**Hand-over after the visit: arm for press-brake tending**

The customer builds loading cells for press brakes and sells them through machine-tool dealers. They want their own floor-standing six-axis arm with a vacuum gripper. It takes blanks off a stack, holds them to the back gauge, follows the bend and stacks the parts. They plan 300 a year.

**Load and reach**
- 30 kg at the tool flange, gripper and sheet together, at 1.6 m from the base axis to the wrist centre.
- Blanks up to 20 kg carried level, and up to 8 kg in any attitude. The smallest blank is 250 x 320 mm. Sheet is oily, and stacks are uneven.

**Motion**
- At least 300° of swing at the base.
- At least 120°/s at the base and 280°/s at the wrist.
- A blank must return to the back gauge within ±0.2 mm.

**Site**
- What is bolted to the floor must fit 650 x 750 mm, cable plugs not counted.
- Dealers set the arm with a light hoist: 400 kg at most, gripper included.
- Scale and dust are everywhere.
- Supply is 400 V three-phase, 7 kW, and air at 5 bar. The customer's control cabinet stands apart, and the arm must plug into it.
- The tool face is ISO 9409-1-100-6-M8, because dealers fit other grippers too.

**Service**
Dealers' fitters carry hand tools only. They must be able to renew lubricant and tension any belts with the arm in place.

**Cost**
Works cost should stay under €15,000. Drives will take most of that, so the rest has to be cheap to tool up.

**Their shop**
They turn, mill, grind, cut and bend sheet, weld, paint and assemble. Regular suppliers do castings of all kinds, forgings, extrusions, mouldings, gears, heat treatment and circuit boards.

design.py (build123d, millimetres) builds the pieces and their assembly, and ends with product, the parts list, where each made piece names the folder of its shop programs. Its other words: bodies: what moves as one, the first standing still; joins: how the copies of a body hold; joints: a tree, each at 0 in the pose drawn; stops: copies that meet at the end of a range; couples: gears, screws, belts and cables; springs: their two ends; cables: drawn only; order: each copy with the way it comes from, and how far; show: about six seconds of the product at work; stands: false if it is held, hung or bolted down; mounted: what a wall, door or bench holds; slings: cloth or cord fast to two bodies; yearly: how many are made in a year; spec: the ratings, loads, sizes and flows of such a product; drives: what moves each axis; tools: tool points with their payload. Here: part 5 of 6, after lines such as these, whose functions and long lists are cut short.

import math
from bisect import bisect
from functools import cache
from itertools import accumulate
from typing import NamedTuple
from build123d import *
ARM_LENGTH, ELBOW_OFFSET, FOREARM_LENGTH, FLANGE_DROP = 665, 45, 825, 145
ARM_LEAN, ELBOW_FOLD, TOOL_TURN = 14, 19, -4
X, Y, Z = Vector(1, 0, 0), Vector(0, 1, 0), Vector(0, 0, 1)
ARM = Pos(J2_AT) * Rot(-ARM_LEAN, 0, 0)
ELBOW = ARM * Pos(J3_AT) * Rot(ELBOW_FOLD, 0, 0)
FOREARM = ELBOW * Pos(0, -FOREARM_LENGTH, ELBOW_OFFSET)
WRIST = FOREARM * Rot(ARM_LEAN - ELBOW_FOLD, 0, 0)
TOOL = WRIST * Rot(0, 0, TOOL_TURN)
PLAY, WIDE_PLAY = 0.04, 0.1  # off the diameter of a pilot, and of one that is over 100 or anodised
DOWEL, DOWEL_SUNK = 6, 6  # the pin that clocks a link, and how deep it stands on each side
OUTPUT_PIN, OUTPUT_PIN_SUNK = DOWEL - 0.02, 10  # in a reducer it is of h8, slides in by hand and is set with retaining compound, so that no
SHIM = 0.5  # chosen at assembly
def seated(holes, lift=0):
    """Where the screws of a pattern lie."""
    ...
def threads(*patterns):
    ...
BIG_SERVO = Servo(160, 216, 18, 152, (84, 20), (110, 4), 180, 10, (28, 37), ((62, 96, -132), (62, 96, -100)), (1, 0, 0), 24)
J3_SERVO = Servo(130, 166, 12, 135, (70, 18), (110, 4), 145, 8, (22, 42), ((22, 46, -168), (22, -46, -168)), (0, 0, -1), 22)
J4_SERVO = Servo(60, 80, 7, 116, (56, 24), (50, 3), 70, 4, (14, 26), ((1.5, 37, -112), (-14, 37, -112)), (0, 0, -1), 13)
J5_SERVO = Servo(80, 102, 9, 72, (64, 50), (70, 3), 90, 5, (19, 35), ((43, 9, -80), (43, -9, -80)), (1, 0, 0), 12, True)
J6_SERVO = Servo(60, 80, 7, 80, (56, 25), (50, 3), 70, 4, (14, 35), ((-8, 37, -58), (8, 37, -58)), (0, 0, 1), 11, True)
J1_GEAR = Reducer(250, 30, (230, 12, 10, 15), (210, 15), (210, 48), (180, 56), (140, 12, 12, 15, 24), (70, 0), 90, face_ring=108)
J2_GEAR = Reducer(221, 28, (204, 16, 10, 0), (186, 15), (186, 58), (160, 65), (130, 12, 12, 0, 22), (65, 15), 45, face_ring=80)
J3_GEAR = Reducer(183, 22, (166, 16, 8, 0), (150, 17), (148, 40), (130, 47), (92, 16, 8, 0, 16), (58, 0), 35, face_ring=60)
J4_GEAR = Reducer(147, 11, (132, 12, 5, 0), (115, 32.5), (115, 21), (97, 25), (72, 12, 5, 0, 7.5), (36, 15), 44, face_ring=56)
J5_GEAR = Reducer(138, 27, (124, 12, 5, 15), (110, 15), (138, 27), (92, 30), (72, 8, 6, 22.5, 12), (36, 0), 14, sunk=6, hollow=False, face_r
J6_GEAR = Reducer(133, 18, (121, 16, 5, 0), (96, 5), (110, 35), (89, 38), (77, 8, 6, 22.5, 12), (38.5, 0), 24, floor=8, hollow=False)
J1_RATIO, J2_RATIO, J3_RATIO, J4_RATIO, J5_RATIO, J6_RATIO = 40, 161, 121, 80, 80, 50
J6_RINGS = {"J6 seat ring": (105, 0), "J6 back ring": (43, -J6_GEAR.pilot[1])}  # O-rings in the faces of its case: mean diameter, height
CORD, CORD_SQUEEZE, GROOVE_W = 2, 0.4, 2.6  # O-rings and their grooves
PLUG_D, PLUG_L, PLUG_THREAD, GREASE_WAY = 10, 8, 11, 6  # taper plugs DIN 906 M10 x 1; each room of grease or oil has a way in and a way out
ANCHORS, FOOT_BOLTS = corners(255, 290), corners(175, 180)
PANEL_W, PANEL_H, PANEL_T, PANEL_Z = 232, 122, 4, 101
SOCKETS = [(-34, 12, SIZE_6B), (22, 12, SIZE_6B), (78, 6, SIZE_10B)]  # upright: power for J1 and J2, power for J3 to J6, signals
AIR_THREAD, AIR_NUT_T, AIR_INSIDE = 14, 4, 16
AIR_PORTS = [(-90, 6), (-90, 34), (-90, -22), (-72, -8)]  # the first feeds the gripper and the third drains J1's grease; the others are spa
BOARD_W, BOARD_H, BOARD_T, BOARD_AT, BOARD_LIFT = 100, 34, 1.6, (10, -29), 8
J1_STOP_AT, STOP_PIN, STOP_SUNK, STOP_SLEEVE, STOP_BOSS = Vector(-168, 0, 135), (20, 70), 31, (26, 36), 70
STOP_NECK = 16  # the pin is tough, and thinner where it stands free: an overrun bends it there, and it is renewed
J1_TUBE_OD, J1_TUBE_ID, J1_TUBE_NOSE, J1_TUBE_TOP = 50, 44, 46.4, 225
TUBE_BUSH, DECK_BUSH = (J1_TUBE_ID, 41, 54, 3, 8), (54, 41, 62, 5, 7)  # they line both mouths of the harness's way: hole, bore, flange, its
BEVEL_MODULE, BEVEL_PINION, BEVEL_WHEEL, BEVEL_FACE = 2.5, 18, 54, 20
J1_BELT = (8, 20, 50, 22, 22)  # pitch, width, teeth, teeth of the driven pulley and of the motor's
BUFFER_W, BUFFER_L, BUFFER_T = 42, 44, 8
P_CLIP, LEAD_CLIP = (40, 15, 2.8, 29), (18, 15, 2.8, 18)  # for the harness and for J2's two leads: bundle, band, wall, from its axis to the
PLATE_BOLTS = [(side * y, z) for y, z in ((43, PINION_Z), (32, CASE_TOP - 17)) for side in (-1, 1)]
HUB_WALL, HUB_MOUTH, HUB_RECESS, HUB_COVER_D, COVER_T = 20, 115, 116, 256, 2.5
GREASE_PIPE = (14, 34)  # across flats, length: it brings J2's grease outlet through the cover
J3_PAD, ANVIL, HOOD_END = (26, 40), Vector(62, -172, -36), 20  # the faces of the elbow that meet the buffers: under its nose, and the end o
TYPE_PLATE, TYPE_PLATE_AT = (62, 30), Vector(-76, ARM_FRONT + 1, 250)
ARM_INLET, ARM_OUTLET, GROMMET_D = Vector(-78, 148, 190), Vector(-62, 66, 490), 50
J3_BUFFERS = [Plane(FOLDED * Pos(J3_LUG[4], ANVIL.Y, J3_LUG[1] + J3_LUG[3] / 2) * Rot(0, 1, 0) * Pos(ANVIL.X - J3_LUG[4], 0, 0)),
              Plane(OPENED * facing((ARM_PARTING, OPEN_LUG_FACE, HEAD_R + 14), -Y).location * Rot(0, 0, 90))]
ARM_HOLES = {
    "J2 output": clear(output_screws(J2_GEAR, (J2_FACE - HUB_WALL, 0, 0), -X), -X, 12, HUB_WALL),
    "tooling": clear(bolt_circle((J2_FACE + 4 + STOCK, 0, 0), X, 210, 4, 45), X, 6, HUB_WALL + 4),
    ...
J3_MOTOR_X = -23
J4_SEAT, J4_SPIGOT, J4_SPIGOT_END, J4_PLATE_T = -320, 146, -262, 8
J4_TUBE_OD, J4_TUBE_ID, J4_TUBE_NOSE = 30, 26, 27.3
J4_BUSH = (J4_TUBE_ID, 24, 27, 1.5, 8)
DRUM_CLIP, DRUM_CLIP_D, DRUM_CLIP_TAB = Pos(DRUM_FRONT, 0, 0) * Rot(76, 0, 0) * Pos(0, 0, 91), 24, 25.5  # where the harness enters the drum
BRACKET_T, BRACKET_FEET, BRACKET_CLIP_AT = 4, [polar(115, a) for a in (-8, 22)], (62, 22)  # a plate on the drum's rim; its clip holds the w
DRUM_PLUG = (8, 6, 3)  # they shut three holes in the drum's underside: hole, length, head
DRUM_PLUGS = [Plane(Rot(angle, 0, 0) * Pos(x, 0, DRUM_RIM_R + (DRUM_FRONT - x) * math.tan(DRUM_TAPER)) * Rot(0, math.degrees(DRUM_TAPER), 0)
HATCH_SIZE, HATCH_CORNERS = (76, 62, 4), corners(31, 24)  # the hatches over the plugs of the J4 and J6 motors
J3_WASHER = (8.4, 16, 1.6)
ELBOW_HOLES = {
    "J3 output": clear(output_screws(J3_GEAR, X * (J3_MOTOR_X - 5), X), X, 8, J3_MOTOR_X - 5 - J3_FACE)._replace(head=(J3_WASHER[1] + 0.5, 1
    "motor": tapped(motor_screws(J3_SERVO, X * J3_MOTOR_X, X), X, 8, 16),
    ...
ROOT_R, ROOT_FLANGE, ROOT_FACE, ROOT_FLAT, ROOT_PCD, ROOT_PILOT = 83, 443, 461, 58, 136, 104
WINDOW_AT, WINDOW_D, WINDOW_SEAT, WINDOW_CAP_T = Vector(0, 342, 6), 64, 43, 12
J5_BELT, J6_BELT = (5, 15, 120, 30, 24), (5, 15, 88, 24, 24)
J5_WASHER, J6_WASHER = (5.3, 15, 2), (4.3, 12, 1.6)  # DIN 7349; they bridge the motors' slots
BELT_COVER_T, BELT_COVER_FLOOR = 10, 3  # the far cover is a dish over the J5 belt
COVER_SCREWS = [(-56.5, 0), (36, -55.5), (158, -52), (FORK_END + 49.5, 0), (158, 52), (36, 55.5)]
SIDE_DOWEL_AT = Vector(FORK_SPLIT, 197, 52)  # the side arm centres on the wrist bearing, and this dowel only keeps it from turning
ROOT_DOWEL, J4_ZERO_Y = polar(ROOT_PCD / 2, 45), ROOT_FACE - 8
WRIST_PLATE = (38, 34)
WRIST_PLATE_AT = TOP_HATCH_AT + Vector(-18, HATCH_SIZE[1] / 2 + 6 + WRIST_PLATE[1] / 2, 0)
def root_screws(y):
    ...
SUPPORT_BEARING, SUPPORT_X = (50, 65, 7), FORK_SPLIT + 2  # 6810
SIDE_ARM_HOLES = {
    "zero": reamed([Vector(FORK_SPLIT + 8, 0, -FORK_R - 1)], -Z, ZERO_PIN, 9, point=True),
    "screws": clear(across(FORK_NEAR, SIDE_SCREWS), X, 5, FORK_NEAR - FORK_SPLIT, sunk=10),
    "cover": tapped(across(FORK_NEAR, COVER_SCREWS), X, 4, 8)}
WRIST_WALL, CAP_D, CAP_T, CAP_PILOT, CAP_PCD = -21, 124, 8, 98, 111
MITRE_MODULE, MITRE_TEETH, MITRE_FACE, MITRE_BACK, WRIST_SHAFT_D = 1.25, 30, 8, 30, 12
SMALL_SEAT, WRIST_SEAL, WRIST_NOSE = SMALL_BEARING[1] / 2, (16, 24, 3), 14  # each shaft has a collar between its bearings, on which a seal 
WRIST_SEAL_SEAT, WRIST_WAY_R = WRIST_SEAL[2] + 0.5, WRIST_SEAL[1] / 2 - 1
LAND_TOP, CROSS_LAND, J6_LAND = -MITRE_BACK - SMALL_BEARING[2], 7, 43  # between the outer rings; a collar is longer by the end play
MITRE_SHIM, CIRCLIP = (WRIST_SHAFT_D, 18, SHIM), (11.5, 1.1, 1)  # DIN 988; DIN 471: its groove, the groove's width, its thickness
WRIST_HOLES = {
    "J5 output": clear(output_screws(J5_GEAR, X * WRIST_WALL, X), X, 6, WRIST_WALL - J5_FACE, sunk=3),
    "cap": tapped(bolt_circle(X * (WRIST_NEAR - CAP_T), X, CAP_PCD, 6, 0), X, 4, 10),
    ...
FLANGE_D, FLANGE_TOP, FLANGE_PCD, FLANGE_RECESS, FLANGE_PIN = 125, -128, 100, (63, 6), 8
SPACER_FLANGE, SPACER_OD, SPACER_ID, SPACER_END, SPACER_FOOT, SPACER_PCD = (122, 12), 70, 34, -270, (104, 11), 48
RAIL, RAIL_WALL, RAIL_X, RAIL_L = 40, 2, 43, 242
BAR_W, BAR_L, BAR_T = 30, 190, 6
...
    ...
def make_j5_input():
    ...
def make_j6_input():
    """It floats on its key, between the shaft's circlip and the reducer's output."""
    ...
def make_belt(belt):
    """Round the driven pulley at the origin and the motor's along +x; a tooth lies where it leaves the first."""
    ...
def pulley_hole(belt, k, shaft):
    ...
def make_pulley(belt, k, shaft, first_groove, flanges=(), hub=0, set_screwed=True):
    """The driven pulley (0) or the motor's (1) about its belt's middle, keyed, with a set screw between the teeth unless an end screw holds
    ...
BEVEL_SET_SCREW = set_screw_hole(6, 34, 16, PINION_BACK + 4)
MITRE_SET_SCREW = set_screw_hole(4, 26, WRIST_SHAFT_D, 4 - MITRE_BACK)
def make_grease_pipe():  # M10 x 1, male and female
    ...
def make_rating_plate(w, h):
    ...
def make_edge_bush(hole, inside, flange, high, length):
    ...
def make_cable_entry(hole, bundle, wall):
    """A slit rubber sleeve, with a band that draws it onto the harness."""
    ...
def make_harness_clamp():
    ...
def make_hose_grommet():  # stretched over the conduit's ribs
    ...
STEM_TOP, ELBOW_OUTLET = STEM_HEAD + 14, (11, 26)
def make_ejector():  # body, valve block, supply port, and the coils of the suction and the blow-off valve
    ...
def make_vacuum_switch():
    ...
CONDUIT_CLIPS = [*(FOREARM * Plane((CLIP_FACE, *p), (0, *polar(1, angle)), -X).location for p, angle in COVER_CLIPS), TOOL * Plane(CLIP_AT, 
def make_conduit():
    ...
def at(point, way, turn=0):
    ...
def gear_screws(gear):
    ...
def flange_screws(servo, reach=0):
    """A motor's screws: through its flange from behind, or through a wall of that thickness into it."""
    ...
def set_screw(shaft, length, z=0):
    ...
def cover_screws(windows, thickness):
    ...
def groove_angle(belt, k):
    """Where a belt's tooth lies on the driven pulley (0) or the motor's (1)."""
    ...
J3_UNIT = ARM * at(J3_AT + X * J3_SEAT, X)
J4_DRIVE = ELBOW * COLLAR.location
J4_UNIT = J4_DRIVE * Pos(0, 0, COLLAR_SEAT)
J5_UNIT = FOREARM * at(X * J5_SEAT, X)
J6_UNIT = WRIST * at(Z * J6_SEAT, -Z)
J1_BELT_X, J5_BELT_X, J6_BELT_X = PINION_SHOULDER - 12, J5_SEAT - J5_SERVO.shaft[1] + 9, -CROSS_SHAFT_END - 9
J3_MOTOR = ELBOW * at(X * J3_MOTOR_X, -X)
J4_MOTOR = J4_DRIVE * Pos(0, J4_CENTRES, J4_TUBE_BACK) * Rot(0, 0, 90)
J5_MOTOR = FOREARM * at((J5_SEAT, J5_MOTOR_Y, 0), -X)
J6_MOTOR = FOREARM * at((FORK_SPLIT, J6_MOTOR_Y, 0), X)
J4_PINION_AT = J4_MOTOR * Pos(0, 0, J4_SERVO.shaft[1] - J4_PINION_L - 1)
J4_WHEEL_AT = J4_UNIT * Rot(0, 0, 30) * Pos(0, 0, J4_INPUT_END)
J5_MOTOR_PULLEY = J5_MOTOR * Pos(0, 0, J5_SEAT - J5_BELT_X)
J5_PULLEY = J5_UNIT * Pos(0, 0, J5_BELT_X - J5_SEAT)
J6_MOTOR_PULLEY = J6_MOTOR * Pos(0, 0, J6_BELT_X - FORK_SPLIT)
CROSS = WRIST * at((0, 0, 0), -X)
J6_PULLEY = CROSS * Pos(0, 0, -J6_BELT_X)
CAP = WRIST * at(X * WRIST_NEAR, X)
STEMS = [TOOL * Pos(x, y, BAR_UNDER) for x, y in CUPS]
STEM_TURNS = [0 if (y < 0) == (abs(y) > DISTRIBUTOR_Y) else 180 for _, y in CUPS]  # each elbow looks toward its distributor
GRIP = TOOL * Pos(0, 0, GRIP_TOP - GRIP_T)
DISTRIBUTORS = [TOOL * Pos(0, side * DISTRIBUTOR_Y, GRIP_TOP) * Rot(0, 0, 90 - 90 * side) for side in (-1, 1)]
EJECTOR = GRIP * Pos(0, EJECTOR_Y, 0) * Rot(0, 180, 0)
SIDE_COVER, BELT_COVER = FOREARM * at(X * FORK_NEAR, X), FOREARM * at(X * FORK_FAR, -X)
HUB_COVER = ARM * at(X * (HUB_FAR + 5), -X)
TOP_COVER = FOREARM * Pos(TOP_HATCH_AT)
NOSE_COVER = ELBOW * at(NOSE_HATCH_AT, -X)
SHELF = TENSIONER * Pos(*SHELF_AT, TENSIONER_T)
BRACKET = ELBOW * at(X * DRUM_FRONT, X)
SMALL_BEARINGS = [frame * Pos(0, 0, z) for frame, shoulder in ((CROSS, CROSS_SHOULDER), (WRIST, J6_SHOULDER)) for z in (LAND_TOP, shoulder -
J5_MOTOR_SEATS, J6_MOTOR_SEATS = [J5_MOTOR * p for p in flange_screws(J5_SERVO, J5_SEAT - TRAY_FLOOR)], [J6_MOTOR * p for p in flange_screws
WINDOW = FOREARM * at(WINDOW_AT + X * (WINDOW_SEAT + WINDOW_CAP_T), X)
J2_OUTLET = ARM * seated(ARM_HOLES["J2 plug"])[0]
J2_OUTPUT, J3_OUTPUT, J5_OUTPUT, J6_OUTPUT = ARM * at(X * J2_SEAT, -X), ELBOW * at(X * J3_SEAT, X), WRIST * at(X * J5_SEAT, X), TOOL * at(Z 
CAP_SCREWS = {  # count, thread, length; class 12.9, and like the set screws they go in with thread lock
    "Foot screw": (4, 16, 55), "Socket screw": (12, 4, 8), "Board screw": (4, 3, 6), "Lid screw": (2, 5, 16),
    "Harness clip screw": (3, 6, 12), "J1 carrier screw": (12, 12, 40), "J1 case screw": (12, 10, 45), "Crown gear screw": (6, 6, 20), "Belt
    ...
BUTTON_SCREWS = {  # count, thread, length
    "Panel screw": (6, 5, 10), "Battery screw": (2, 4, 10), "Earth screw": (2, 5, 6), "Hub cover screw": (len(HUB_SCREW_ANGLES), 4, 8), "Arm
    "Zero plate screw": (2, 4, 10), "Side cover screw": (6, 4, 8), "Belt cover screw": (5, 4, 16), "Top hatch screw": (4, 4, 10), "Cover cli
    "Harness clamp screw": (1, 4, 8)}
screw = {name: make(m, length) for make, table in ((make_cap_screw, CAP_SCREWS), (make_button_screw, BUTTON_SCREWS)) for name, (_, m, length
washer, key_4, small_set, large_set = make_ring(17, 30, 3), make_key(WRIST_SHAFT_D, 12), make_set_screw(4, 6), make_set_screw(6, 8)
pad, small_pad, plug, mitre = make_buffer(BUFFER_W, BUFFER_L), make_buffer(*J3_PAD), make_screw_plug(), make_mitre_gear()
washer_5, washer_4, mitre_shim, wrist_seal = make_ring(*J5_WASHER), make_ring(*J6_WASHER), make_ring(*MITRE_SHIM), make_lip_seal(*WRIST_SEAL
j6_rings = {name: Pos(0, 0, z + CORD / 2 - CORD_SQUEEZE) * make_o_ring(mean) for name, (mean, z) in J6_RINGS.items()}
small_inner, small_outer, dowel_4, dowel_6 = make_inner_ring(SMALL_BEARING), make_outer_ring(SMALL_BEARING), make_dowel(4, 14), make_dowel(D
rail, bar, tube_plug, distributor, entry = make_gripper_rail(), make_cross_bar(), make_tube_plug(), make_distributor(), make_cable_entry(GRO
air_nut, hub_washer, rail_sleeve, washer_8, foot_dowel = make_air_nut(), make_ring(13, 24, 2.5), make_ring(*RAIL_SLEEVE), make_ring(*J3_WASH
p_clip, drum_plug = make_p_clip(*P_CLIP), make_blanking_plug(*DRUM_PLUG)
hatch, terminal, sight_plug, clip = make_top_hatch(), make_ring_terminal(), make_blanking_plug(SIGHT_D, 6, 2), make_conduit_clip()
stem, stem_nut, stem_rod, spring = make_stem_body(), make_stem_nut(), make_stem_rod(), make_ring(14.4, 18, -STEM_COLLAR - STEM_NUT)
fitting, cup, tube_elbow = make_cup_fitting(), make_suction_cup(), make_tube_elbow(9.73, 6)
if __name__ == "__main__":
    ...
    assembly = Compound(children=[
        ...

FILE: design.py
        *[ARM * p * screw["J2 output screw"] for p in seated(ARM_HOLES["J2 output"], 2.5)],  # J2 output screw
        J2_OUTLET * make_grease_pipe(),  # Grease pipe-1
        HUB_COVER * make_hub_cover(),  # Hub cover-1
        ARM * HATCH.location * make_arm_cover(),  # Arm cover-1
        *[ARM * p * screw["Hub cover screw"] for p in seated(ARM_HOLES["hub cover"], COVER_T)],  # Hub cover screw
        *[ARM * p * screw["Arm cover screw"] for p in seated(ARM_HOLES["hatch"], COVER_T)],  # Arm cover screw
        *[p * entry for p in (ARM * at(ARM_INLET, Y), ARM * at(ARM_OUTLET - X * 2, -X), SHELF)],  # Arm cable entry
        *[ARM * p.location * small_pad for p in J3_BUFFERS],  # J3 buffer
        ARM * at(TYPE_PLATE_AT, -Y) * make_rating_plate(*TYPE_PLATE),  # Type plate-1
        J3_UNIT * make_reducer_case(J3_GEAR),  # J3 reducer case-1
        J3_UNIT * Pos(0, 0, cord_height(J3_GEAR)) * ring_in_bore(J3_GEAR.pilot[0]),  # J3 O-ring-1
        *[J3_UNIT * p * screw["J3 case screw"] for p in gear_screws(J3_GEAR)],  # J3 case screw

        ELBOW * make_elbow_housing(),  # Elbow housing-1
        J3_OUTPUT * make_reducer_output(J3_GEAR),  # J3 reducer output-1
        J3_OUTPUT * Pos(0, 0, face_height(J3_GEAR)) * make_o_ring(J3_GEAR.face_ring),  # J3 face ring-1
        *[ELBOW * p * washer_8 for p in seated(ELBOW_HOLES["J3 output"])],  # J3 washer
        *[ELBOW * p * screw["J3 output screw"] for p in seated(ELBOW_HOLES["J3 output"], J3_WASHER[2])],  # J3 output screw
        J3_MOTOR * make_input_gear(J3_GEAR, J3_SERVO, J3_DRAW_BOLT),  # J3 reducer input gear-1
        J3_MOTOR * seated(J3_DRAW_BOLT)[0] * screw["J3 draw bolt"],  # J3 draw bolt-1
        ELBOW * at(X * (J3_MOTOR_X - 9), -X) * make_lip_seal(J3_GEAR.shaft, 52, 7),  # J3 input seal-1
        J3_MOTOR * make_servo_case(J3_SERVO),  # J3 motor-1
        J3_MOTOR * make_servo_rotor(J3_SERVO),  # J3 motor rotor-1
        *[J3_MOTOR * p * screw["J3 motor screw"] for p in flange_screws(J3_SERVO)],  # J3 motor screw
        NOSE_COVER * hatch,  # Nose hatch-1
        *[NOSE_COVER * s * screw["Nose hatch screw"] for s in cover_screws(TOP_HATCH_WINDOWS, HATCH_SIZE[2])],  # Nose hatch screw
        ELBOW * DRUM_CLIP * at((0, 0, 0), X) * make_harness_clamp(),  # Harness clamp-1
        ELBOW * seated(ELBOW_HOLES["clip"], 2)[0] * screw["Harness clamp screw"],  # Harness clamp screw-1
        BRACKET * make_harness_bracket(),  # Harness bracket-1
        *[BRACKET * s * screw["Bracket screw"] for s in cover_screws(BRACKET_WINDOWS, BRACKET_T)],  # Bracket screw
        *[ELBOW * p.location * drum_plug for p in DRUM_PLUGS],  # Drum plug
        J4_DRIVE * make_j4_collar(),  # J4 collar-1
        *[J4_DRIVE * p * screw["Collar screw"] for p in seated(COLLAR_HOLES["nose"])],  # Collar screw
        J4_DRIVE * ZERO_PLATE_AT.location * make_zero_plate(),  # J4 zero plate-1
        *[J4_DRIVE * p * screw["Zero plate screw"] for p in seated(COLLAR_HOLES["zero plate"], ZERO_PLATE[2])],  # Zero plate screw
        J4_UNIT * make_reducer_case(J4_GEAR),  # J4 reducer case-1
        J4_UNIT * Pos(0, 0, cord_height(J4_GEAR)) * ring_in_bore(J4_GEAR.pilot[0]),  # J4 O-ring-1
        *[J4_UNIT * p * screw["J4 case screw"] for p in gear_screws(J4_GEAR)],  # J4 case screw
        J4_UNIT * Rot(0, 0, 30) * make_j4_input(),  # J4 reducer input-1
        J4_WHEEL_AT * Rot(0, 0, 60) * make_j4_gear(),  # J4 gear-1
        *[J4_WHEEL_AT * p * screw["J4 gear screw"] for p in seated(J4_WHEEL_HOLES["screws"])],  # J4 gear screw
        J4_DRIVE * Pos(0, 0, J4_TUBE_BACK) * make_j4_motor_plate(),  # J4 motor plate-1
        J4_DRIVE * Pos(0, 0, COLLAR_BACK - J4_TUBE_SEAL[2]) * make_lip_seal(*J4_TUBE_SEAL),  # J4 tube seal-1
        *[J4_DRIVE * Pos(u, v, COLLAR_BACK - 7.5) * dowel_4 for u, v in J4_PLATE_DOWELS],  # J4 plate dowel
        *[J4_DRIVE * p * screw["J4 plate screw"] for p in seated(COLLAR_HOLES["plate"], J4_PLATE_T)],  # J4 plate screw
        J4_MOTOR * make_servo_case(J4_SERVO),  # J4 motor-1
        J4_MOTOR * make_servo_rotor(J4_SERVO),  # J4 motor rotor-1
        J4_PINION_AT * make_j4_pinion(),  # J4 pinion-1
        J4_PINION_AT * set_screw(J4_SERVO.shaft[0], 6, J4_PINION_HUB[1] / 2) * small_set,  # Set screw M4-1
        *[J4_MOTOR * p * screw["J4 motor screw"] for p in flange_screws(J4_SERVO)],  # J4 motor screw

        J4_UNIT * make_reducer_output(J4_GEAR),  # J4 reducer output-1
        J4_UNIT * Pos(0, 0, face_height(J4_GEAR)) * make_o_ring(J4_GEAR.face_ring),  # J4 face ring-1
        J4_DRIVE * make_j4_output_flange(),  # J4 output flange-1
        *[J4_DRIVE * p * screw["J4 output screw"] for p in seated(J4_FLANGE_HOLES["reducer"])],  # J4 output screw
        J4_DRIVE * make_j4_cable_tube(),  # J4 cable tube-1
        J4_DRIVE * Pos(0, 0, J4_TUBE_BACK) * make_edge_bush(*J4_BUSH),  # J4 edge bush-1
        J4_DRIVE * Pos(*ROOT_DOWEL, J4_FRONT - DOWEL_SUNK) * dowel_6,  # Forearm dowel-1
        J4_DRIVE * Pos(0, 0, J4_FRONT + 9) * make_cable_entry(J4_TUBE_ID, 23.4, 8),  # J4 cable entry-1
        FOREARM * make_forearm(),  # Forearm-1
        *[FOREARM * at(p, -Y) * screw["Forearm screw"] for p in root_screws(ROOT_FLANGE)],  # Forearm screw
        WINDOW * make_window_cap(),  # Window cap-1
        WINDOW * Pos(0, 0, WINDOW_GROOVE[1]) * ring_in_bore(WINDOW_D),  # Cap O-ring-1
        J5_UNIT * make_reducer_case(J5_GEAR),  # J5 reducer case-1
        J5_UNIT * Pos(0, 0, cord_height(J5_GEAR)) * ring_in_bore(J5_GEAR.pilot[0]),  # J5 O-ring-1
        *[J5_UNIT * p * screw["J5 case screw"] for p in gear_screws(J5_GEAR)],  # J5 case screw
        J5_UNIT * make_j5_input(),  # J5 reducer input-1
        J5_PULLEY * make_pulley(J5_BELT, 0, J5_GEAR.shaft, groove_angle(J5_BELT, 0), flanges=[-1, 1]),  # J5 pulley-1
        J5_PULLEY * set_screw(J5_GEAR.shaft, 6) * small_set,  # Set screw M4-2
        J5_PULLEY * make_belt(J5_BELT),  # J5 belt-1
        J5_MOTOR * make_servo_case(J5_SERVO),  # J5 motor-1
        J5_MOTOR * make_servo_rotor(J5_SERVO),  # J5 motor rotor-1
        J5_MOTOR_PULLEY * make_pulley(J5_BELT, 1, J5_SERVO.shaft[0], -groove_angle(J5_BELT, 1)),  # J5 motor pulley-1
        J5_MOTOR_PULLEY * set_screw(J5_SERVO.shaft[0], 6) * small_set,  # Set screw M4-3
        *[p * washer_5 for p in J5_MOTOR_SEATS],  # J5 motor washer
        *[p * Pos(0, 0, J5_WASHER[2]) * screw["J5 motor screw"] for p in J5_MOTOR_SEATS],  # J5 motor screw
        FOREARM * make_side_arm(),  # Side arm-1
        FOREARM * at(SIDE_DOWEL_AT - X * DOWEL_SUNK, X) * dowel_6,  # Side arm dowel-1
        *[FOREARM * p * screw["Side arm screw"] for p in seated(SIDE_ARM_HOLES["screws"])],  # Side arm screw
        FOREARM * at(X * SUPPORT_X, X) * make_outer_ring(SUPPORT_BEARING),  # Wrist bearing outer ring-1
        J6_MOTOR * make_servo_case(J6_SERVO),  # J6 motor-1
        J6_MOTOR * make_servo_rotor(J6_SERVO),  # J6 motor rotor-1
        J6_MOTOR_PULLEY * make_pulley(J6_BELT, 1, J6_SERVO.shaft[0], groove_angle(J6_BELT, 1)),  # J6 motor pulley-1
        J6_MOTOR_PULLEY * set_screw(J6_SERVO.shaft[0], 6) * small_set,  # Set screw M4-4
        *[p * washer_4 for p in J6_MOTOR_SEATS],  # J6 motor washer
        *[p * Pos(0, 0, J6_WASHER[2]) * screw["J6 motor screw"] for p in J6_MOTOR_SEATS],  # J6 motor screw
        FOREARM * at(X * J6_BELT_X, X) * make_belt(J6_BELT),  # J6 belt-1
        SIDE_COVER * make_side_cover(),  # Side cover-1
        *[SIDE_COVER * s * screw["Side cover screw"] for s in cover_screws(SIDE_COVER_WINDOWS, COVER_T)],  # Side cover screw
        BELT_COVER * make_belt_cover(),  # Belt cover-1
        *[BELT_COVER * Pos(*p, BELT_COVER_T) * screw["Belt cover screw"] for p in COVER_SCREWS if p != END_CLIP],  # Belt cover screw
        TOP_COVER * hatch,  # Top hatch-1
        *[TOP_COVER * s * screw["Top hatch screw"] for s in cover_screws(TOP_HATCH_WINDOWS, HATCH_SIZE[2])],  # Top hatch screw
        FOREARM * Pos(WRIST_PLATE_AT) * make_rating_plate(*WRIST_PLATE),  # Wrist plate-1
        FOREARM * at(WINDOW_AT - X * WINDOW_SEAT, -X) * make_hose_grommet(),  # Hose grommet-1

        WRIST * make_wrist_housing(),  # Wrist housing-1
        J5_OUTPUT * make_reducer_output(J5_GEAR),  # J5 reducer output-1
        J5_OUTPUT * Pos(0, 0, face_height(J5_GEAR)) * make_o_ring(J5_GEAR.face_ring),  # J5 face ring-1
        *[WRIST * p * screw["J5 output screw"] for p in seated(WRIST_HOLES["J5 output"])],  # J5 output screw
        CAP * make_wrist_cap(),  # Wrist cap-1
        CAP * Pos(0, 0, WRIST_CAP_GROOVE[1]) * ring_in_bore(CAP_PILOT),  # Wrist cap O-ring-1
        *[f * Pos(0, 0, LAND_TOP - WRIST_SEAL_SEAT) * wrist_seal for f in (CROSS, WRIST)],  # Wrist shaft seal
        *[CAP * p * screw["Wrist cap screw"] for p in seated(WRIST_CAP_HOLES["screws"])],  # Wrist cap screw
        WRIST * at(X * SUPPORT_X, X) * make_inner_ring(SUPPORT_BEARING),  # Wrist bearing inner ring-1
        CROSS * make_cross_shaft(),  # Cross shaft-1
        WRIST * make_j6_shaft(),  # J6 shaft-1
        *[p * small_inner for p in SMALL_BEARINGS],  # Shaft bearing inner ring
        *[p * small_outer for p in SMALL_BEARINGS],  # Shaft bearing outer ring
        WRIST * Pos(0, 0, CIRCLIP_TOP - CIRCLIP[2]) * make_circlip(),  # J6 shaft circlip-1
        *[f * Pos(0, 0, -MITRE_BACK) * mitre_shim for f in (CROSS, WRIST)],  # Mitre shim
        *[f * Pos(0, 0, k[1]) * key_4 for f, keys in ((CROSS, CROSS_KEYS), (WRIST, J6_KEYS)) for k in keys],  # Shaft key
        *[f * mitre for f in (CROSS, WRIST)],  # Mitre gear
        *[f * set_screw(WRIST_SHAFT_D, 6, MITRE_SET_SCREW.at[0].Z) * small_set for f in (CROSS, WRIST)],  # Mitre set screw
        J6_PULLEY * make_pulley(J6_BELT, 0, WRIST_SHAFT_D, groove_angle(J6_BELT, 0) + ARM_LEAN - ELBOW_FOLD, flanges=[-1, 1], hub=1 - PLAY),  # J6 pulley-1
        J6_PULLEY * set_screw(WRIST_SHAFT_D, 6) * small_set,  # Set screw M4-5
        WRIST * make_j6_bearing_housing(),  # J6 bearing housing-1
        *[WRIST * p * screw["J6 housing screw"] for p in seated(J6_HOUSING_HOLES["screws"])],  # J6 housing screw
        J6_UNIT * make_reducer_case(J6_GEAR),  # J6 reducer case-1
        J6_UNIT * j6_rings["J6 seat ring"],  # J6 seat ring-1
        J6_UNIT * j6_rings["J6 back ring"],  # J6 back ring-1
        *[J6_UNIT * p * screw["J6 case screw"] for p in gear_screws(J6_GEAR)],  # J6 case screw
        J6_UNIT * make_j6_input(),  # J6 reducer input-1

        J6_OUTPUT * make_reducer_output(J6_GEAR),  # J6 reducer output-1
        TOOL * make_tool_flange(),  # Tool flange-1
        *[TOOL * p * screw["J6 output screw"] for p in seated(TOOL_FLANGE_HOLES["reducer"])],  # J6 output screw
        TOOL * Pos(FLANGE_PCD / 2, 0, -FLANGE_DROP - 8) * make_dowel(FLANGE_PIN, 16),  # Tool pin-1
        TOOL * make_spacer_flange(),  # Spacer flange-1
        *[TOOL * p * screw["Tool screw"] for p in seated(TOOL_FLANGE_HOLES["tool"], SPACER_FLANGE[1])],  # Tool screw
        TOOL * make_spacer_tube(),  # Spacer tube-1
        *[TOOL * p * screw["Spacer top screw"] for p in seated(SPACER_TOP_HOLES["tube"])],  # Spacer top screw
        TOOL * make_spacer_foot(),  # Spacer foot-1

        *[TOOL * p * screw["Spacer foot screw"] for p in seated(SPACER_BASE_HOLES["tube"])],  # Spacer foot screw
        GRIP * make_gripper_plate(),  # Gripper plate-1
        *[GRIP * p * screw["Gripper screw"] for p in seated(GRIP_HOLES["foot"], SPACER_FOOT[1])],  # Gripper screw
        *[GRIP * Pos(side * RAIL_X, 0, -RAIL / 2) * rail for side in (-1, 1)],  # Gripper rail
        *[GRIP * Pos(p.X, p.Y, -RAIL_SLEEVE[2]) * rail_sleeve for p in GRIP_HOLES["rails"].at],  # Rail sleeve
        *[GRIP * at((side * RAIL_X, end * RAIL_L / 2, -RAIL / 2), Y * end) * tube_plug for side in (-1, 1) for end in (-1, 1)],  # Tube plug
        *[TOOL * Pos(0, y, BAR_UNDER) * bar for y in CUP_ROWS],  # Cross bar
        *[TOOL * at((p.X, p.Y, BAR_UNDER), -Z) * screw["Rail screw"] for p in GRIP_HOLES["rails"].at],  # Rail screw
        *[p * distributor for p in DISTRIBUTORS],  # Vacuum distributor
        *[p * Pos(u, v, 9.5) * screw["Distributor screw"] for p in DISTRIBUTORS for u, v in DISTRIBUTOR_SCREWS],  # Distributor screw
        EJECTOR * make_ejector(),  # Vacuum ejector-1
        *[EJECTOR * Pos(u, v, 24) * screw["Ejector screw"] for u, v in EJECTOR_SCREWS],  # Ejector screw
        TOOL * at(SWITCH_AT, X) * make_vacuum_switch(),  # Vacuum switch-1
        TOOL * at(SWITCH_AT + X * 6, X) * screw["Switch screw"],  # Switch screw-1
        *[p * clip for p in CONDUIT_CLIPS],  # Conduit clip
        *[p * Pos(0, 0, 4) * screw["Cover clip screw"] for p in CONDUIT_CLIPS[:2]],  # Cover clip screw
        BELT_COVER * at((*WRIST_CLIP, BELT_COVER_T - BELT_COVER_FLOOR), -Z) * make_lock_nut(),  # Clip nut-1
        CONDUIT_CLIPS[2] * Pos(0, 0, 4) * screw["Clip screw"],  # Clip screw-1
        Pos() * make_conduit(),  # Hose conduit-1
        *[p * stem for p in STEMS],  # Stem guide
        *[p * Pos(0, 0, BAR_T) * stem_nut for p in STEMS],  # Stem nut
        *[p * stem_rod for p in STEMS],  # Stem rod
        *[p * Pos(0, 0, STEM_COLLAR) * spring for p in STEMS],  # Stem spring
        *[p * fitting for p in STEMS],  # Cup fitting
        *[p * cup for p in STEMS],  # Suction cup
        *[p * Pos(0, 0, STEM_TOP) * Rot(0, 0, turn) * tube_elbow for p, turn in zip(STEMS, STEM_TURNS)],  # Tube elbow
    ])

# ---------------------------------------------------------------- the product
COUNT = {"Anchor bolt": len(ANCHORS), "Washer": 8, "Rating plate": 2, "Standoff": 4, "J2 buffer": 2, "Hub washer": J2_GEAR.output_screws[1], "Arm cable entry": 3, "J4 plate dowel": 2, "Foot dowel": 2, "J3 buffer": 2,
         "J3 washer": J3_GEAR.output_screws[1], "J1 plate washer": len(PLATE_BOLTS), "Sight plug": 2, "Socket housing": 2, "Plug hood": 2, "Hood gland": len(SOCKETS), "J5 motor washer": 4, "J6 motor washer": 4,
         "Harness clip": 2, "Drum plug": len(DRUM_PLUGS), "Gripper rail": 2, "Tube plug": 4, "Cross bar": len(CUP_ROWS), "Vacuum distributor": 2, **dict.fromkeys(("Air fitting", "Air nut"), len(AIR_PORTS)),
         **dict.fromkeys(("Rail sleeve", "Stem guide", "Stem nut", "Stem rod", "Stem spring", "Cup fitting", "Suction cup", "Tube elbow"), len(CUPS)),
         **{name: row[0] for name, row in (CAP_SCREWS | BUTTON_SCREWS).items()}}
WHITE, BLACK, STEEL, DARK_STEEL, BRIGHT, RUBBER, PLASTIC = "#f2f2f0 paint", "#141416 paint", "steel", "blackened steel", "aluminium", "black rubber", "black plastic"
IRON, A356, AL_BAR, AL_SHEET, MILD, C45, ALLOY, GEAR_STEEL = "cast iron", "aluminium A356", "aluminium 6061-T6", "aluminium 5052-H32", "mild steel S235", "steel C45", "alloy steel 42CrMo4", "case-hardening steel 16MnCr5"
WORLD = Location()


def every(*names):
    """All copies of these pieces; a name with its number stands for itself."""
    return [copy for name in names for copy in ([name] if name[0] == "@" or name.rpartition("-")[2].isdigit() else [f"{name}-{k + 1}" for k in range(COUNT.get(name, 1))])]


def spot(frame, *point):
    return [round(v, 3) for v in (frame * Pos(*point)).position]


def toward(frame, way):
    return [round(v, 6) for v in (frame * Pos(way)).position - frame.position]


def made(name, material, finish, **more):
    return {name: {"folder": name.lower().replace(" ", "_"), "material": material, "finish": finish, **more}}


def bought(sold_as, material, finish, parts, **more):
    """parts: the name of each piece of the unit, with its grams, and its threads if it has any."""
    return {name: {"bought": sold_as, "material": material, "finish": finish, "grams": grams, **({"threads": cut} if cut else {}), **more} for name, (grams, *cut) in parts.items()}


def thread(male, d, pitch, z0, z1):
    return {"male": male, "d": d, "pitch": pitch, "from": (0, 0, z0), "to": (0, 0, z1)}


def servo_unit(axis, servo, rating, case, rotor):
    taps = threads(servo_holes(servo)) if servo.tapped_flange else []
    return bought(f"{axis} AC servo motor {rating}, 17-bit absolute encoder", STEEL, BLACK, {f"{axis} motor": (case, *taps), f"{axis} motor rotor": (rotor, *threads(*shaft_holes(servo)))})


def belt_unit(axis, belt, shafts, grams):
    pitch, width, teeth = belt[:3]
    pulleys = {}
    for k, (name, shaft) in enumerate(zip((f"{axis} pulley", f"{axis} motor pulley"), shafts)):
        taps = [] if name == "J1 pulley" else threads(pulley_hole(belt, k, shaft))
        pulleys |= bought(f"timing pulley HTD {pitch}M-{width}, {belt[3 + k]} teeth, bore {shaft} with keyway", STEEL if pitch == 8 else BRIGHT, STEEL, {name: (grams, *taps)})
    return pulleys | bought(f"timing belt HTD {pitch * teeth}-{pitch}M-{width}, {pitch} mm pitch, carbon cord", "rubber", RUBBER, {f"{axis} belt": (round(pitch**2 * teeth * width / 1200),)})


def lip_seal(name, shaft, outside, width):
    return bought(f"shaft seal DIN 3760 A {shaft} x {outside} x {width}, NBR", "rubber NBR", RUBBER, {name: (round(outside**2 / 200),)})


GEARS = {"J1": J1_GEAR, "J2": J2_GEAR, "J3": J3_GEAR, "J4": J4_GEAR, "J5": J5_GEAR}
O_RINGS = {  # their bores
    **{f"{axis} O-ring": gear.pilot[0] - 2 * CORD for axis, gear in GEARS.items()}, **{f"{axis} face ring": gear.face_ring - CORD for axis, gear in GEARS.items() if gear.face_ring},
    "Seal ring O-ring": SEAL_RING_GROOVE[0] - 2 * CORD, "Cap O-ring": WINDOW_D - 2 * CORD, "Wrist cap O-ring": CAP_PILOT - 2 * CORD, **{name: mean - CORD for name, (mean, _) in J6_RINGS.items()}}
PIECES = {
    **made("Floor plate", MILD, BLACK), **made("Pedestal", IRON, BLACK), **made("Connector plate", MILD, BLACK), **made("Battery lid", AL_BAR, "#232326 paint"), **made("Battery board", "FR4", "green plastic"),
    **made("J1 cable tube", C45, DARK_STEEL), **made("Turret", IRON, WHITE), **made("J1 pinion shaft", ALLOY, STEEL), **made("J1 seal ring", AL_BAR, BRIGHT), **made("J1 belt case", AL_BAR, WHITE),
    **made("J1 motor plate", AL_BAR, BLACK), **made("Lower arm", A356, WHITE), **made("Hub cover", AL_SHEET, WHITE), **made("Arm cover", AL_SHEET, "#1d1e22 paint"), **made("Elbow housing", A356, WHITE),
    **made("J4 collar", AL_BAR, WHITE), **made("J4 zero plate", "stainless steel 304", "stainless steel"), **made("J4 motor plate", AL_BAR, BRIGHT), **made("J4 gear", GEAR_STEEL, STEEL), **made("J4 pinion", GEAR_STEEL, STEEL),
    **made("J4 output flange", AL_BAR, BLACK), **made("J4 cable tube", GEAR_STEEL, DARK_STEEL), **made("Forearm", A356, WHITE), **made("Window cap", "acetal (POM)", PLASTIC),
    **made("Side arm", A356, WHITE), **made("Side cover", AL_SHEET, "#161c2a paint"), **made("Top hatch", AL_SHEET, "#1d1e22 paint"), **made("Wrist housing", A356, WHITE), **made("Wrist cap", AL_BAR, BRIGHT),
    **made("Cross shaft", ALLOY, STEEL), **made("J6 shaft", ALLOY, STEEL), **made("J6 bearing housing", AL_BAR, BRIGHT), **made("Tool flange", C45, DARK_STEEL),
    **made("Spacer flange", AL_BAR, BRIGHT), **made("Spacer tube", AL_BAR, BRIGHT), **made("Spacer foot", AL_BAR, BRIGHT), **made("Gripper plate", AL_BAR, BLACK),
    **made("Gripper rail", "aluminium 6063-T6", BLACK), **made("Cross bar", AL_BAR, BRIGHT), **made("J1 stop pin", ALLOY, DARK_STEEL), **made("J1 tensioner", AL_BAR, BRIGHT),
    **made("Crown shim", "stainless steel 304", "stainless steel"), **made("Nose hatch", AL_SHEET, WHITE, folder="top_hatch"), **made("Belt cover", AL_BAR, "#161c2a paint"), **made("Harness bracket", MILD, BLACK),

    **servo_unit("J1", BIG_SERVO, "3 kW, 14.3 N m, 400 V, 24 V brake 20 N m", 13000, 4000),
    **servo_unit("J2", BIG_SERVO, "3 kW, 14.3 N m, 400 V, 24 V brake 20 N m", 13000, 4000),
    **servo_unit("J3", J3_SERVO, "1.8 kW, 6 N m, 400 V, 24 V brake 12 N m", 6500, 2000),
    **servo_unit("J4", J4_SERVO, "600 W, 1.9 N m, 400 V, 24 V brake 2 N m, shaft seal", 1600, 400),
    **servo_unit("J5", J5_SERVO, "750 W, 2.4 N m, 400 V, 24 V brake 3.2 N m", 2200, 600),
    **servo_unit("J6", J6_SERVO, "400 W, 1.3 N m, 400 V, 24 V brake 1.5 N m", 1200, 300),
    **bought(f"hollow cycloidal reducer 120C, {J1_RATIO}:1, with main bearings and seal", STEEL, DARK_STEEL,
             {"J1 reducer case": (7000,), "J1 reducer carrier": (6500, *threads(output_holes(J1_GEAR))), "J1 reducer input": (1800, *threads(J1_HUB_HOLES))}),
    **bought(f"cycloidal reducer 125N, {J2_RATIO}:1, with main bearings and seal", STEEL, DARK_STEEL,
             {"J2 reducer case": (6900,), "J2 reducer output": (7000, *threads(output_holes(J2_GEAR))), "J2 reducer input gear": (800,)}),
    **bought(f"cycloidal reducer 60N, {J3_RATIO}:1, with main bearings and seal", STEEL, DARK_STEEL,
             {"J3 reducer case": (4400,), "J3 reducer output": (4100, *threads(output_holes(J3_GEAR))), "J3 reducer input gear": (450,)}),
    **bought(f"strain wave reducer, hollow, high-torque, size 32, {J4_RATIO}:1, with crossed roller bearing", STEEL, STEEL,
             {"J4 reducer case": (3060,), "J4 reducer output": (900, *threads(output_holes(J4_GEAR))), "J4 reducer input": (400, *threads(J4_HUB_HOLES))}),
    **bought(f"strain wave reducer, high-torque, size 32, {J5_RATIO}:1, 153 N m, with crossed roller bearing", STEEL, DARK_STEEL,
             {"J5 reducer case": (2300,), "J5 reducer output": (1100, *threads(output_holes(J5_GEAR))), "J5 reducer input": (65,)}),
    **bought(f"strain wave reducer, size 32, {J6_RATIO}:1, with crossed roller bearing", STEEL, WHITE,
             {"J6 reducer case": (1900, *threads(J6_BACK_HOLES)), "J6 reducer output": (1200, *threads(output_holes(J6_GEAR))), "J6 reducer input": (60,)}),
    **belt_unit("J1", J1_BELT, (22, BIG_SERVO.shaft[0]), 300), **belt_unit("J5", J5_BELT, (J5_GEAR.shaft, J5_SERVO.shaft[0]), 70), **belt_unit("J6", J6_BELT, (WRIST_SHAFT_D, J6_SERVO.shaft[0]), 45),
    **bought(f"bevel gear, module {BEVEL_MODULE}, {BEVEL_WHEEL} teeth, case-hardened and lapped", GEAR_STEEL, STEEL, {"J1 crown gear": (1400,)}),
    **bought(f"bevel pinion, module {BEVEL_MODULE}, {BEVEL_PINION} teeth, case-hardened and lapped", GEAR_STEEL, STEEL, {"J1 bevel pinion": (190, *threads(BEVEL_SET_SCREW))}),
    **bought(f"mitre gear, module {MITRE_MODULE}, {MITRE_TEETH} teeth, case-hardened and lapped", GEAR_STEEL, STEEL, {"Mitre gear": (65, *threads(MITRE_SET_SCREW))}),
    **{f"{name} {ring} ring": {"bought": f"BEARING {size}"} for name, size in (("Pinion bearing", 6205), ("Shaft bearing", 6001)) for ring in ("inner", "outer")},
    **bought("ball bearing 6305-2RS, 25 x 62 x 17", "bearing steel 100Cr6", STEEL, {"Pulley bearing inner ring": (75,), "Pulley bearing outer ring": (155,)}),
    **bought("ball bearing 6810-2RS, 50 x 65 x 7", "bearing steel 100Cr6", STEEL, {"Wrist bearing inner ring": (20,), "Wrist bearing outer ring": (32,)}),
    **lip_seal("J1 tube seal", J1_TUBE_OD, 72, 8), **lip_seal("J1 pinion seal", 25, 47, 7), **lip_seal("J2 input seal", J2_GEAR.shaft, 62, 8), **lip_seal("J3 input seal", J3_GEAR.shaft, 52, 7),
    **{name: {"bought": "slim shaft seal {} x {} x {}, {}".format(*size, rubber), "material": f"rubber {rubber}", "finish": RUBBER}
       for name, size, rubber in (("J4 tube seal", J4_TUBE_SEAL, "NBR"), ("Wrist shaft seal", WRIST_SEAL, "FKM"))},
    **{name: {"bought": f"O-ring {d} x {CORD}, NBR", "material": "rubber NBR", "finish": RUBBER} for name, d in O_RINGS.items()},
    **{name: {"bought": f"parallel key DIN 6885 A {size}", "material": "steel C45", "finish": STEEL} for name, size in (("Pinion key", "5 x 5 x 20"), ("J1 pulley key", f"6 x 6 x {PULLEY_KEY}"), ("Shaft key", "4 x 4 x 12"))},
    **{name: {"bought": f"ISO4762 M{m}x{length}", **({"finish": DARK_STEEL} if name == "Foot screw" else {})} for name, (_, m, length) in CAP_SCREWS.items()},
    **{name: {"bought": f"ISO7380 M{m}x{length}", "finish": "stainless steel"} for name, (_, m, length) in BUTTON_SCREWS.items()},
    **{name: {"bought": size} for name, size in (("Set screw M4", "ISO4026 M4x6"), ("Mitre set screw", "ISO4026 M4x6"), ("Set screw M6", "ISO4026 M6x8"), ("J4 plate dowel", "ISO2338 4x14"),
                                                 ("Foot dowel", "ISO2338 12x24"), ("Tool pin", "ISO2338 8x16"))},
    **{name: {"bought": f"ISO2338 {DOWEL}x{2 * DOWEL_SUNK}"} for name in ("Forearm dowel", "Side arm dowel")},
    "Output dowel": {"bought": f"ISO2338 {DOWEL}x{OUTPUT_PIN_SUNK + DOWEL_SUNK}"},
    **{name: {"bought": "ISO7089 M8", "finish": DARK_STEEL} for name in ("J3 washer", "J1 plate washer")},
    "Washer": {"bought": "ISO7089 M16", "finish": DARK_STEEL}, "Hub washer": {"bought": "ISO7089 M12", "finish": DARK_STEEL},
    **bought("socket-head floor anchor bolt M16", STEEL, DARK_STEEL, {"Anchor bolt": (100,)}),
    **bought("shaft end washer 6.6 x 28 x 2.5", STEEL, STEEL, {"End washer": (11,)}),
    **bought("taper screw plug DIN906 M10x1, steel, hexagon socket 5", STEEL, "zinc steel", {"Grease plug": (4, thread(True, PLUG_D, 1, 0, -PLUG_L))}),
    **bought(f"hexagon grease extension M10 x 1, male and female, {GREASE_PIPE[1]} long", STEEL, "zinc steel",
             {"Grease pipe": (36, thread(True, PLUG_D, 1, 0, -PLUG_L), thread(False, PLUG_D, 1, GREASE_PIPE[1], GREASE_PIPE[1] - PLUG_THREAD))}),
    **bought(f"shim ring DIN 988 16 x 22 x {SHIM}", STEEL, STEEL, {"Pinion shim": (0.7,)}),
    **bought("shim ring DIN 988 {} x {} x {}".format(*MITRE_SHIM), STEEL, STEEL, {"Mitre shim": (0.6,)}),
    **bought(f"shaft circlip DIN 471 {WRIST_SHAFT_D} x {CIRCLIP[2]}, groove {CIRCLIP[0]} x {CIRCLIP[1]}", "spring steel", DARK_STEEL, {"J6 shaft circlip": (0.5,)}, flexible=True),
    **bought("heavy washer DIN 7349 {} x {} x {}".format(*J5_WASHER), STEEL, "zinc steel", {"J5 motor washer": (2.4,)}),
    **bought("heavy washer DIN 7349 {} x {} x {}".format(*J6_WASHER), STEEL, "zinc steel", {"J6 motor washer": (1.2,)}), "Clip nut": {"bought": "ISO10511 M4"},
    **bought(f"blanking plug for a hole of {SIGHT_D}", "rubber", RUBBER, {"Sight plug": (3,)}), **bought(f"blanking plug for a hole of {DRUM_PLUG[0]}", "rubber", RUBBER, {"Drum plug": (0.7,)}),
    **bought("stopper for a push-in fitting, 8 mm", "brass C360", "brass", {"Drain stopper": (9,)}),
    **bought("push-in elbow M10 x 1 for 8 mm grease tube", "brass C360", "nickel", {"Drain elbow": (24, thread(True, PLUG_D, 1, 0, -6))}),
    **{name: {"bought": "edge bush with a bell mouth, for a hole of {}, bore {}".format(*size), "material": "PA6", "finish": PLASTIC}
       for name, size in (("J1 tube bush", TUBE_BUSH), ("J1 deck bush", DECK_BUSH), ("J4 edge bush", J4_BUSH))},
    **bought(f"polyurethane stop sleeve {STOP_NECK} x {STOP_SLEEVE[0]} x {STOP_SLEEVE[1]}", "polyurethane rubber", RUBBER, {"J1 stop buffer": (10,)}),
    **bought(f"rubber buffer pad {BUFFER_W} x {BUFFER_L} with two ribbed push-in stems", "rubber", RUBBER, {"J2 buffer": (20,)}),
    **bought("rubber buffer pad {} x {} with two ribbed push-in stems".format(*J3_PAD), "rubber", RUBBER, {"J3 buffer": (11,)}),
    **bought(f"slit cable entry sleeve with band, for a hole of {GROMMET_D}", "rubber", RUBBER, {"Arm cable entry": (14,)}),
    **bought(f"slit cable entry sleeve with band, for a hole of {J4_TUBE_ID}", "rubber", RUBBER, {"J4 cable entry": (5,)}),
    **bought(f"conduit grommet, size 29, for a hole of {WINDOW_D}", "rubber", RUBBER, {"Hose grommet": (30,)}),
    **bought(f"rubber-lined harness clip {P_CLIP[0]} mm with a long leg, M6", STEEL, "zinc steel", {"Harness clip": (28,)}),
    **bought(f"rubber-lined harness clip {LEAD_CLIP[0]} mm, M6", STEEL, "zinc steel", {"J2 lead clip": (14,)}),
    **bought(f"rubber-lined harness clamp {DRUM_CLIP_D} mm with a side tab, M4", STEEL, DARK_STEEL, {"Harness clamp": (14,)}),
    **bought("spacer sleeve {} x {} x {}".format(*RAIL_SLEEVE), BRIGHT, BRIGHT, {"Rail sleeve": (5,)}),
    **bought("self-adhesive rating plate 52 x 70", "brass C260", "brass", {"Rating plate": (30,)}),
    **bought("self-adhesive type plate {} x {}".format(*TYPE_PLATE), BRIGHT, "#e6e4d4 paint", {"Type plate": (5,)}),
    **bought("self-adhesive wrist load plate {} x {}".format(*WRIST_PLATE), BRIGHT, "#8c8c8e paint", {"Wrist plate": (3,)}),
    **bought("heavy-duty connector set size 6B: bulkhead housing with locking lever, hood, keyed frames with power modules", "aluminium A380", "#93979b paint",
             {"Socket housing": (190,), "Plug hood": (210, thread(False, 25, 1.5, 80, 70))}),
    **bought("heavy-duty connector set size 10B: bulkhead housing with locking lever, hood, keyed inserts of 42 poles", "aluminium A380", "#93979b paint",
             {"Signal socket housing": (230,), "Signal plug hood": (250, thread(False, 25, 1.5, 80, 70))}),
    **bought("cable gland M25", "brass C360", "nickel", {"Hood gland": (55, thread(True, 25, 1.5, 0, -8))}),
    **bought("bulkhead push-in union M14 x 1 for 8 mm tube", "brass C360", "brass", {"Air fitting": (30, thread(True, AIR_THREAD, 1, 0, -PANEL_T - AIR_INSIDE))}),
    **bought("bulkhead nut M14 x 1, 17 across flats", "brass C360", "brass", {"Air nut": (3, thread(False, AIR_THREAD, 1, AIR_NUT_T, 0))}),
    **bought("hexagon standoff M3 x 8, male and female", "brass C360", "brass", {"Standoff": (2, thread(True, 3, 0.5, 0, -PANEL_T), thread(False, 3, 0.5, BOARD_LIFT, 1))}),
    **bought("ring terminal M5, 6 mm2", "copper", "yellow plastic", {"Earth terminal": (3,)}),
    **bought("encoder back-up cell 3.6 V, 19 Ah, size D, with fuse, in its holder", "ABS", PLASTIC, {"Encoder battery": (130,)}),
    **bought("square tube plug 40 x 40", "LDPE", PLASTIC, {"Tube plug": (7,)}),
    **bought("vacuum distributor, one inlet and four outlets of 6 mm, and a gauge port of 4 mm", BRIGHT, BRIGHT, {"Vacuum distributor": (55,)}),
    **bought("compact vacuum ejector with two 24 V solenoid valves (suction, blow-off), check valve, filter and silencer, 80 kPa at 5 bar", BRIGHT, "#3a3c40 plastic", {"Vacuum ejector": (170,)}),
    **bought("vacuum switch 24 V, 0 to -100 kPa", "ABS", "white plastic", {"Vacuum switch": (15,)}),
    **bought("conduit clip for size 29", "PA6", PLASTIC, {"Conduit clip": (8,)}), **bought("highly flexible corrugated robot conduit, PUR, size 29, least bend radius 45", "TPU", PLASTIC, {"Hose conduit": (140,)}, flexible=True),
    **bought(f"spring plunger for suction cups, M16 x 1, stroke {STEM_STROKE}", "stainless steel 304", "stainless steel",
             {"Stem guide": (45, thread(True, 16, 1, 0, STEM_HEAD)), "Stem spring": (7,),
              "Stem rod": (60, thread(False, 9.73, 0.907, STEM_TOP, STEM_TOP - 8), thread(False, 13.16, 1.337, STEM_COLLAR - 12, STEM_COLLAR - 2))}),
    **bought("lock nut M16 x 1", "stainless steel 304", "stainless steel", {"Stem nut": (14, thread(False, 16, 1, 8, 0))}),
    **bought("suction cup nipple G1/4 with barb", BRIGHT, BRIGHT, {"Cup fitting": (18, thread(True, 13.16, 1.337, STEM_COLLAR - 12, STEM_COLLAR - 4))}),
    **bought(f"bellows suction cup {CUP_D} mm with a tread for oily sheet", "rubber NBR", "#1238a0 rubber", {"Suction cup": (16,)}),
    **bought("push-in elbow G1/8 for 6 mm tube", "brass C360", "nickel", {"Tube elbow": (20, thread(True, 9.73, 0.907, 0, -6))})}

STEM_NUMBERS = range(1, len(CUPS) + 1)
BODIES = {
    "base": every("Floor plate", "Pedestal"),
    "turret": every("Turret", "J1 reducer case", "J1 O-ring", "J1 case screw", "J1 tube seal", "J1 deck bush", "Pinion bearing outer ring", "Pulley bearing outer ring", "J1 seal ring", "Seal ring O-ring", "J1 pinion seal", "J1 belt case",
                    "Belt case screw", "J1 belt", "J1 motor plate", "J1 plate washer", "J1 plate screw", "J1 tensioner", "Tensioner screw", "Belt draw screw", "Sight plug", "J1 motor", "J1 motor screw", "J2 buffer",
                    "Grease plug-1", "Grease plug-2", "Harness clip-1", "Harness clip screw-1", "J2 lead clip", "Harness clip screw-3", "Arm cable entry-3",
                    "J2 reducer case", "J2 O-ring", "J2 case screw", "J2 input seal", "J2 motor", "J2 motor screw"),
    "J1 input": every("J1 reducer input", "Crown shim", "J1 crown gear", "Crown gear screw"),
    "J1 pinion": every("J1 pinion shaft", "Pinion shim", "J1 bevel pinion", "Pinion key", "J1 pulley key", "Set screw M6-1", "Pinion bearing inner ring", "Pulley bearing inner ring", "J1 pulley", "End washer", "End screw with thread lock"),
    "J1 rotor": every("J1 motor rotor", "J1 motor pulley", "Set screw M6-2"),
    "J2 rotor": every("J2 motor rotor", "J2 reducer input gear", "J2 draw bolt"),
    "lower arm": every("Lower arm", "J2 reducer output", "J2 face ring", "Hub washer", "J2 output screw", "Grease pipe", "Hub cover", "Hub cover screw", "Arm cover", "Arm cover screw", "Arm cable entry-1", "Arm cable entry-2", "J3 buffer",
                       "Output dowel-2", "Type plate", "Earth terminal-2", "Earth screw-2", "Grease plug-3", "Grease plug-4", "Grease plug-5", "J3 reducer case", "J3 O-ring", "J3 case screw"),
    "elbow": every("Elbow housing", "J3 reducer output", "J3 face ring", "Output dowel-3", "J3 washer", "J3 output screw", "J3 input seal", "J3 motor", "J3 motor screw", "Nose hatch", "Nose hatch screw",
                   "Harness clamp", "Harness clamp screw", "Harness bracket", "Bracket screw", "Harness clip-2", "Harness clip screw-2", "Drum plug", "Grease plug-6", "Grease plug-7", "Grease plug-8", "J4 tube seal",
                   "J4 collar", "Collar screw", "J4 zero plate", "Zero plate screw", "J4 reducer case", "J4 O-ring", "J4 case screw", "J4 motor plate", "J4 plate dowel", "J4 plate screw", "J4 motor", "J4 motor screw"),
    "J3 rotor": every("J3 motor rotor", "J3 reducer input gear", "J3 draw bolt"),
    "J4 input": every("J4 reducer input", "J4 gear", "J4 gear screw"),
    "J4 rotor": every("J4 motor rotor", "J4 pinion", "Set screw M4-1"),
    "forearm": every("Forearm", "J4 reducer output", "J4 output flange", "J4 output screw", "J4 cable tube", "J4 cable entry", "Forearm screw", "Window cap", "Cap O-ring", "J5 reducer case", "J5 case screw", "J5 belt", "J5 motor",
                     "J5 motor screw", "Side arm", "Side arm dowel", "Side arm screw", "Wrist bearing outer ring", "J6 motor", "J6 motor screw", "J6 belt", "Side cover", "Side cover screw", "Top hatch", "Top hatch screw", "Hose grommet",
                     "J5 O-ring", "J5 motor washer", "J6 motor washer", "Belt cover", "Belt cover screw", "Clip nut",
                     "Wrist plate", "J4 face ring", "Output dowel-4", "Forearm dowel", "J4 edge bush", "Conduit clip-1", "Conduit clip-2", "Cover clip screw", "Hose conduit"),
    "J5 input": every("J5 reducer input", "J5 pulley", "Set screw M4-2"),
    "J5 rotor": every("J5 motor rotor", "J5 motor pulley", "Set screw M4-3"),
    "J6 rotor": every("J6 motor rotor", "J6 motor pulley", "Set screw M4-4"),
    "wrist": every("Wrist housing", "J5 reducer output", "J5 output screw", "Wrist cap", "Wrist cap screw", "Wrist bearing inner ring", "J6 bearing housing", "J6 housing screw", "J6 reducer case", "J6 case screw",
                   "Output dowel-5", "Wrist cap O-ring", "Wrist shaft seal-1", "Wrist shaft seal-2", "J5 face ring", *J6_RINGS, "Grease plug-9", "Grease plug-10", *(f"Shaft bearing outer ring-{k}" for k in (1, 2, 3, 4))),
    "cross shaft": every("Cross shaft", "Shaft bearing inner ring-1", "Shaft bearing inner ring-2", "Shaft key-1", "Shaft key-2", "Mitre shim-1", "Mitre gear-1", "Mitre set screw-1", "J6 pulley", "Set screw M4-5"),
    "J6 input": every("J6 shaft", "Shaft bearing inner ring-3", "Shaft bearing inner ring-4", "Shaft key-3", "Shaft key-4", "J6 shaft circlip", "Mitre shim-2", "Mitre gear-2", "Mitre set screw-2", "J6 reducer input"),
    "tool": every("Tool flange", "J6 reducer output", "J6 output screw", "Tool pin", "Spacer flange", "Tool screw", "Spacer tube", "Spacer top screw", "Spacer foot", "Spacer foot screw", "Gripper plate", "Gripper screw",
                  "Gripper rail", "Rail sleeve", "Tube plug", "Cross bar", "Rail screw", "Vacuum distributor", "Distributor screw", "Vacuum ejector", "Ejector screw", "Vacuum switch", "Switch screw", "Conduit clip-3", "Clip screw",
                  "Output dowel-6", "Stem guide", "Stem nut", "Stem spring"),
    **{f"cup {k}": [f"{name}-{k}" for name in ("Stem rod", "Cup fitting", "Suction cup", "Tube elbow")] for k in STEM_NUMBERS}}


def joined(how, *pairs):
    return [[copy, *every(seat), how] for name, seat in pairs for copy in every(name)]
